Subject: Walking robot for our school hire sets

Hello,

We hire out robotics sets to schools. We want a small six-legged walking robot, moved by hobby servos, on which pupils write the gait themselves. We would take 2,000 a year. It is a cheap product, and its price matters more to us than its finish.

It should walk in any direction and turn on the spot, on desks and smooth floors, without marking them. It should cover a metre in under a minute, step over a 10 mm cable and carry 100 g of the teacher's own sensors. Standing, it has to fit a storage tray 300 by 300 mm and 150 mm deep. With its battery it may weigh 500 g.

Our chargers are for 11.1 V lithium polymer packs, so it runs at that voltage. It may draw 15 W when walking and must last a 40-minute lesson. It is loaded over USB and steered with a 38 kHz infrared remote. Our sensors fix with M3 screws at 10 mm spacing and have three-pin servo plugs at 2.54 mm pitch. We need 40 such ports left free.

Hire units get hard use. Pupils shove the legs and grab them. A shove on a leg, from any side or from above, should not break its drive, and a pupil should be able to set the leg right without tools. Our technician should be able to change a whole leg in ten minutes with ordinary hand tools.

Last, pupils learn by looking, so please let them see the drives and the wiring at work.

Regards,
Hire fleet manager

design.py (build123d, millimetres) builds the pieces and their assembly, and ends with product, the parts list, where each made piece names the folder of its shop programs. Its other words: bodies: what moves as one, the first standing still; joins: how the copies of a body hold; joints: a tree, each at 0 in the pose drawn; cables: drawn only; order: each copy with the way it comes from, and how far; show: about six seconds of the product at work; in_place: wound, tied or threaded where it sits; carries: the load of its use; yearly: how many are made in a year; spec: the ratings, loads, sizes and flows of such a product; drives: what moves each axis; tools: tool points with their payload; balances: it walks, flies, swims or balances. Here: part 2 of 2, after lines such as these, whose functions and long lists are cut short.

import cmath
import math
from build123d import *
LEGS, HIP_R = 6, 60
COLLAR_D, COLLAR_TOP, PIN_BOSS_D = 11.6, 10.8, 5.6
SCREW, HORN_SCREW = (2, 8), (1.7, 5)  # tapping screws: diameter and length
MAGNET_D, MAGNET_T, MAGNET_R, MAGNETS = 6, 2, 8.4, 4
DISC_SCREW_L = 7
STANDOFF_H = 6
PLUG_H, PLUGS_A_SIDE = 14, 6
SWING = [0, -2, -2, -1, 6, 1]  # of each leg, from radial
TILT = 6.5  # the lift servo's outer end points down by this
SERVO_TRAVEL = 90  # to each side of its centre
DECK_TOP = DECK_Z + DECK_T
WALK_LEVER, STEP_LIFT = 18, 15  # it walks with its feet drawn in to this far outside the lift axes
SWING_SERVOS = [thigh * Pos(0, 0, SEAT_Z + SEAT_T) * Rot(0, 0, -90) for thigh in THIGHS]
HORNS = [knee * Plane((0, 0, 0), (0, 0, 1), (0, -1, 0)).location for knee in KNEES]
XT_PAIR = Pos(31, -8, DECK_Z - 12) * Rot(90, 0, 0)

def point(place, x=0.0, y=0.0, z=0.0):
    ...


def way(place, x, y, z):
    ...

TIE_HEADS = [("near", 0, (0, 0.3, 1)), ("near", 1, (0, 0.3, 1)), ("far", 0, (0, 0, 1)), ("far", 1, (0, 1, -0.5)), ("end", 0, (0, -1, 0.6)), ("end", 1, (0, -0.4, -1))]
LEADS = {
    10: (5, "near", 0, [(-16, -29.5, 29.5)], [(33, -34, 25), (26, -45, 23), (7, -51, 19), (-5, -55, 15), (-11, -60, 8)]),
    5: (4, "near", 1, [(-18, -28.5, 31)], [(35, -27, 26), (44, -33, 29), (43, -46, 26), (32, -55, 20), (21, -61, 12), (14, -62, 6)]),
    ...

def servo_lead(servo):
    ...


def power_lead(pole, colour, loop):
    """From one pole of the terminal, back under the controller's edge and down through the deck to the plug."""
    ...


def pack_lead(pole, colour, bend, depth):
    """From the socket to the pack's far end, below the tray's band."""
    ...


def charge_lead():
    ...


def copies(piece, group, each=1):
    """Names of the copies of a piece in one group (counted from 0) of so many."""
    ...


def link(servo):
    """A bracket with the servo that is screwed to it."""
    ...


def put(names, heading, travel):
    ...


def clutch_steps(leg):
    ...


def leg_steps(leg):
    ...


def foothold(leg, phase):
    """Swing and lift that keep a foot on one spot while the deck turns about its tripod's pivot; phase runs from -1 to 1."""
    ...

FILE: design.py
def stride(lifted):
    """Half a cycle of tripod gait toward +y: three legs lift, reach and land while three push."""
    moves = []
    for phase, raised in ((-1, lifted), (0, lifted), (1, lifted), (1, ())):
        move = {}
        for leg in range(LEGS):
            swing, lift = foothold(leg, phase if leg in lifted else -phase)
            move |= {f"swing {leg + 1}": swing, f"lift {leg + 1}": STEP_LIFT if leg in raised else lift}
        moves.append({"move": move, "seconds": 0.2})
    return moves


def step_to(pose):
    """One tripod after the other lifts, swings to its place in a pose and lands."""
    moves = []
    for tripod in (EVEN, ODD):
        swings, lifts = ({f"{axis} {leg + 1}": pose.get(f"{axis} {leg + 1}", 0) for leg in tripod} for axis in ("swing", "lift"))
        moves += [{"move": dict.fromkeys(lifts, STEP_LIFT), "seconds": 0.15}, {"move": swings, "seconds": 0.2}, {"move": lifts, "seconds": 0.15}]
    return moves


def tapping(d, length):
    return [{"male": True, "d": d, "pitch": -0.6, "from": [0, 0, 0], "to": [0, 0, -length]}]


ODD, EVEN = range(0, LEGS, 2), range(1, LEGS, 2)
WALK = stride(ODD) + stride(EVEN)
RISEN = {f"lift {leg + 1}": foothold(leg, 1)[1] for leg in range(LEGS)}
ABOVE, BELOW = (0, 0, 1), (0, 0, -1)
SERVO = "hobby servo micro 9 g, plastic gears, 0.15 N m, 4.8 to 6 V, 0.7 A stalled"
SIDE_HEADER, END_HEADER_NAME = "pin header 3x28, 2.54 mm pitch, straight, 3 A", "pin header 3x16, 2.54 mm pitch, straight, 3 A"
TAPPING_SCREW = {"bought": "pan-head tapping screw for plastics 2 x 8, cross recess", "material": "steel", "finish": "nickel", "grams": 0.24, "threads": tapping(*SCREW)}
TERMINAL = "screw terminal DG301, 2 poles at 5 mm, 300 V 10 A"
SOLDERED = ["Side header pins-1", "Side header pins-2", "End header pins-1", "Side socket-1", "Side socket-2", "End socket-1", "Terminal clamps-1", "Power switch-1", "Infrared receiver-1", "Regulator coil-1"]

product = {
    "name": "Twelve-servo acrylic hexapod",
    "yearly": 2000,
    "pieces": {
        "Deck": {"folder": "deck", "material": "acrylic", "finish": "clear"},
        "Leg bracket": {"folder": "leg_bracket", "material": "PC", "finish": "frosted clear"},
        "Foot": {"folder": "foot", "material": "foam", "finish": "black foam"},
        "Clutch disc": {"folder": "clutch_disc", "material": "ABS", "finish": "white plastic"},
        "Clutch rotor": {"folder": "clutch_rotor", "material": "PA6", "finish": "white plastic"},
        "Battery tray": {"folder": "battery_tray", "material": "PC", "finish": "clear"},
        "Controller": {"folder": "controller", "material": "FR4", "finish": "red"},
        # Grade N45, fed from one stack so that every north pole faces up
        "Disc magnet": {"bought": "MAGNET 6x2"},
        "Rotor magnet": {"bought": "MAGNET 6x2"},
        "Slip washer": {"bought": "PTFE shim washer M8, large series, 8.4 x 24 x 0.25", "material": "PTFE", "finish": "white plastic", "grams": 0.2},
        "Clutch washer": {"bought": "spacer washer 2.2 x 8 x 1.5, nylon", "material": "nylon", "finish": "white plastic", "grams": 0.08},
        "Disc screw": {"bought": "washer-head tapping screw for plastics 2 x 7, cross recess", "material": "steel", "finish": "nickel", "grams": 0.3, "threads": tapping(2, DISC_SCREW_L)},
        "Servo case": {"bought": SERVO, "material": "PC", "finish": "#1a4ab4 translucent plastic", "grams": 3},
        "Servo output": {"bought": SERVO, "material": "acetal", "finish": "white plastic", "grams": 0.5},
        "Servo gears": {"bought": SERVO, "material": "acetal", "finish": "white plastic", "grams": 0.5},
        "Servo motor": {"bought": SERVO, "material": "steel", "finish": "nickel", "grams": 3.8},
        "Servo potentiometer": {"bought": SERVO, "material": "plastic", "finish": "black plastic", "grams": 0.7},
        "Servo driver": {"bought": SERVO, "material": "FR4", "finish": "green plastic", "grams": 0.5},
        "Horn": {"bought": "single-arm servo horn, 21 teeth, 15 mm, with 1.2 mm holes", "material": "acetal", "finish": "white plastic", "grams": 0.3},
        "Ear screw": TAPPING_SCREW,
        "Spline screw": TAPPING_SCREW,
        "Horn screw": {"bought": "pan-head tapping screw for plastics 1.7 x 5, cross recess", "material": "steel", "finish": "nickel", "grams": 0.12, "threads": tapping(*HORN_SCREW)},
        "Standoff": {"bought": "brass board spacer M3, 6 high, with a 6 mm stud", "material": "brass", "finish": "brass", "grams": 1.41,
                     "threads": [{"male": True, "d": 3, "pitch": 0.5, "from": [0, 0, STANDOFF_H], "to": [0, 0, STANDOFF_H + 6]},
                                 {"male": False, "d": 3, "pitch": 0.5, "from": [0, 0, 0], "to": [0, 0, 4.5]}]},
        "Standoff screw": {"bought": "ISO7045 M3x6"},
        "Tray screw": {"bought": "ISO7045 M3x8"},
        "Board nut": {"bought": "ISO10511 M3"},
        "Side header bar": {"bought": SIDE_HEADER, "material": "nylon", "finish": "black plastic", "grams": 1.7},
        "Side header pins": {"bought": SIDE_HEADER, "material": "brass", "finish": "tin", "grams": 3.4},
        "End header bar": {"bought": END_HEADER_NAME, "material": "nylon", "finish": "black plastic", "grams": 1},
        "End header pins": {"bought": END_HEADER_NAME, "material": "brass", "finish": "tin", "grams": 1.9},
        "Side socket": {"bought": "pin header, female 1x30, 2.54 mm pitch, 8.5 mm high", "material": "brass contacts in nylon", "finish": "black plastic", "grams": 2.3},
        "End socket": {"bought": "pin header, female 1x16, 2.54 mm pitch, 8.5 mm high", "material": "brass contacts in nylon", "finish": "black plastic", "grams": 1.2},
        "Terminal housing": {"bought": TERMINAL, "material": "pa66", "finish": "#1c6fd0 plastic", "grams": 0.5},
        "Terminal clamps": {"bought": TERMINAL, "material": "brass", "finish": "tin", "grams": 1.1},
        "Power switch": {"bought": "right-angle slide switch, one changeover pole, 3 mm pitch, 30 V 3 A", "material": "blackened steel frame, tinned brass legs", "finish": "#34322e plastic", "grams": 1.2},
        "Infrared receiver": {"bought": "infrared receiver TSOP4838, 38 kHz, 5 V 1 mA", "material": "epoxy on tinned steel leads", "finish": "black plastic", "grams": 0.4},
        "Regulator coil": {"bought": "shielded power inductor 12 x 12 x 7, 10 uH, 5 A, 8 A saturation, surface mount", "material": "ferrite and tinned copper", "finish": "#303234 plastic", "grams": 3.5},
        "Servo plug": {"bought": "servo lead plug, 3 contacts, 2.54 mm pitch, 3 A", "material": "nylon", "finish": "black plastic", "grams": 0.4},
        "Battery": {"bought": "lithium polymer battery pack 3S, 11.1 V 1.1 Ah, 10 A, with balancing protection board and thermistor", "material": "cells in PVC sleeve", "finish": "#2456a8 plastic", "grams": 95},
        "Battery pad": {"bought": "self-adhesive foam pad 30 x 10 x 2", "material": "foam", "finish": "white foam", "grams": 0.05},
        "Battery socket": {"bought": "XT30 connector, female, keyed, 15 A", "material": "brass contacts in nylon", "finish": "yellow plastic", "grams": 0.9},
        "Battery plug": {"bought": "XT30 connector, male, keyed, 15 A", "material": "brass contacts in nylon", "finish": "yellow plastic", "grams": 0.8},
        "Bundle tie": {"bought": "miniature cable tie 2.5 wide, nylon, 80 N, round four servo leads", "material": "pa66", "finish": "white plastic", "grams": 0.15},
        "Lead tie": {"bought": "miniature cable tie 2.5 wide, nylon, 80 N, round one pair", "material": "pa66", "finish": "white plastic", "grams": 0.1},
        "Charging plug": {"bought": "battery charging plug, 2 contacts, keyed, 3 A", "material": "nylon", "finish": "black plastic", "grams": 0.4},
    },
    "bodies": {
        "deck": ["Deck-1"],
        **{f"upper {n + 1}": link(n) + copies("Horn", n) + copies("Horn screw", n) + copies("Servo output", n + LEGS) + copies("Spline screw", n + LEGS) for n in range(LEGS)},
        **{f"lower {n + 1}": link(n + LEGS) + copies("Foot", n) for n in range(LEGS)},
    },
    "joins": [
        *[[f"Foot-{n + 1}", f"Leg bracket-{n + LEGS + 1}", "glue"] for n in range(LEGS)],
        *[[name, f"Clutch {half.lower()}-{n + 1}", "press"] for n in range(LEGS) for half in ("Disc", "Rotor") for name in copies(f"{half} magnet", n, MAGNETS)],
        *[[f"Rotor magnet-{n * MAGNETS + 1}", f"Disc magnet-{n * MAGNETS + 1}", "magnet"] for n in range(LEGS)],
        *[[name, "Controller-1", "solder"] for name in SOLDERED],
        *[[name.replace("pins", "bar"), name, "press"] for name in SOLDERED if "pins" in name],
        *[[f"Servo plug-{n + 1}", f"Side header pins-{n // PLUGS_A_SIDE + 1}", "press"] for n in range(2 * PLUGS_A_SIDE)],
        ["Battery plug-1", "Battery socket-1", "press"],
        ["Battery pad-1", "Battery tray-1", "glue"],
    ],
    # Each range is the servo's own 180 degrees. Beyond about 80 degrees of swing the next leg must swing aside
    "joints": [
        *[{"name": f"swing {n + 1}", "type": "hinge", "on": "deck", "moves": f"upper {n + 1}", "at": tuple(point(SWING_SERVOS[n], z=COLLAR_TOP)), "axis": ABOVE,
           "range": [-SERVO_TRAVEL - SWING[n], SERVO_TRAVEL - SWING[n]]} for n in range(LEGS)],
        *[{"name": f"lift {n + 1}", "type": "hinge", "on": f"upper {n + 1}", "moves": f"lower {n + 1}", "at": tuple(point(HORNS[n], z=COLLAR_TOP)), "axis": tuple(way(HORNS[n], 0, 0, 1)),
           "range": [TILT - SERVO_TRAVEL, TILT + SERVO_TRAVEL]} for n in range(LEGS)],
    ],
    # Peak: for swing, what the clutch passes; for lift, the servo's stall. With the payload, walking asks 0.01 N m rms (0.035 at most)
    # of a swing axis, and 2.24 N on the worst foot 0.04 N m of its lift axis; rising into the stance asks 0.08 for half a second
    "drives": [
        *[{"joint": f"swing {n + 1}", "by": [f"Servo output-{n + 1}", f"Servo case-{n + 1}"], "rated": 0.05, "peak": 0.09, "speed": 500} for n in range(LEGS)],
        *[{"joint": f"lift {n + 1}", "by": [f"Servo output-{n + LEGS + 1}", f"Servo case-{n + LEGS + 1}"], "rated": 0.05, "peak": 0.15, "speed": 500} for n in range(LEGS)],
    ],
    "tools": [{"on": "Deck-1", "at": [0, 0, DECK_TOP], "payload_kg": 0.1}],
    # It walks: its feet leave the floor and push the deck up and along. Three always stand, so it needs and has no tilt sensor
    "balances": True,
    # Battery rail: the pack gives 11.1 V (9 to 12.6) and up to 10 A through the keyed XT30 pair and 18 AWG silicone leads to the
    #   terminal, an 8 A fuse and two back-to-back MOSFETs. These block a reversed supply, and cut every drive when the slide switch,
    #   which carries only their gate current, is off. Walking takes 1.2 A; twelve stalled servos take 4.3 A, or 5.3 A at 9 V.
    # Two 5 V servo rails, each from a 5 A step-down regulator that needs 7.2 V: one feeds the near header, the other the far and
    #   end headers. Each has six servos, 0.2 A apiece in walking and 4.2 A in all when stalled.
    # 5 V logic rail, 60 mA: processor, USB bridge, lamps and infrared receiver, from a small step-down regulator of their own or from USB
    #   through a 0.5 A fuse and a diode. USB reaches no servo; a TVS array at its socket guards both data lines and VBUS.
    # In place of the pack, the terminal takes 7 to 30 V for 3 A of servo load.
    # Each servo has its own driver and potentiometer inside, and one lead (brown ground, red 5 V, orange pulse) to the plug that LEADS names.
    # The infrared receiver is soldered to the controller. The thin pair charges the pack through its protection board. There are no
    #   brakes, fans or other sensors.
    "cables": [
        *[core for servo in LEADS for core in servo_lead(servo)],
        power_lead(0, "#e01f26 plastic", [(51.5, 2, 11.5), (59.5, 2.5, 12), (63.5, 0, 9.5), (63.5, -5, 5), (59, -9, 2.5), (48, -12.5, 2.5), (44.5, -15.5, 0.5), (42, -21.5, -6.5), (39, -22.5, -10.5), (35, -20, -14)]),
        power_lead(1, "black plastic", [(52, -3.5, 13.5), (57.5, -5.5, 14), (60.5, -10, 11), (59, -14, 6.5), (56, -15.5, 4), (49, -16.5, 1.5), (46.5, -18, -0.5), (42.5, -26, -8.5), (36.5, -28, -11.5), (31, -25, -13.5)]),
        pack_lead(0, "#e01f26 plastic", [(35, 4.5, -16), (37, 13.5, -17.5), (34, 19.5, -18)], 15),
        pack_lead(1, "black plastic", [(29, 0.5, -15.5), (36.5, 10.5, -20), (35, 16.5, -21.5)], 19),
        *charge_lead(),
    ],
    "order": [
        {"put": ["Deck-1"]},
        *[step for leg in range(LEGS) for step in clutch_steps(leg)],
        put(copies("Standoff", 0, 4), ABOVE, 10),
        put(copies("Standoff screw", 0, 2), BELOW, 10),
        {"group": "battery", "steps": [{"put": ["Battery tray-1"]}, put(["Battery pad-1"], ABOVE, 45), put(["Battery-1"], ABOVE, 45)]},
        put(["@battery"], BELOW, 20),
        put(copies("Tray screw", 0, 2), BELOW, 45),
        *[step for leg in range(LEGS) for step in leg_steps(leg)],
        {"group": "controller", "steps": [
            {"put": ["Controller-1"]},
            put(["Regulator coil-1"], ABOVE, 10),
            *[put([f"{bank} header bar-{n}", f"{bank} header pins-{n}"], ABOVE, 10) for bank, n in (("Side", 1), ("Side", 2), ("End", 1))],
            put(["Side socket-1", "Side socket-2", "End socket-1"], ABOVE, 15),
            put(["Terminal housing-1", "Terminal clamps-1"], ABOVE, 15),
            put(["Power switch-1", "Infrared receiver-1"], ABOVE, 15)]},
        put(["@controller"], ABOVE, 15),
        put(copies("Board nut", 0, 4), ABOVE, 15),
        # The plugs come on their leads, and pass through the deck before they are put here
        *[put([f"Servo plug-{n + 1}", f"Servo plug-{n + PLUGS_A_SIDE + 1}"], ABOVE, 15) for n in range(PLUGS_A_SIDE)],
        put(["Charging plug-1"], (1, 0, 0), 20),
        put(["Battery socket-1"], BELOW, 40),
        put(["Battery plug-1"], way(XT_PAIR, 0, 0, 1), 8),
        {"put": copies("Bundle tie", 0, len(TIE_HEADS)) + ["Lead tie-1"], "in_place": "tied"},
    ],
    "show": [
        {"move": RISEN, "seconds": 0.5},
        *step_to(WALK[-1]["move"]), *WALK, *stride(ODD), *step_to(RISEN),
        {"move": {"lift 5": 92}, "seconds": 0.35},
        {"move": {"swing 5": 20}, "seconds": 0.15},
        {"move": {"swing 5": -25}, "seconds": 0.25},
        {"move": {"swing 5": 0, "lift 5": RISEN["lift 5"]}, "seconds": 0.35},
        {"move": dict.fromkeys(RISEN, 0), "seconds": 0.3},
    ],
    "carries": [{"on": ["Deck-1"], "newtons": 1}],
    "spec": {"grams": 415, "volts": 11.1, "watts": 15},  # mass estimated: about 320 g of robot and 95 g of battery
}
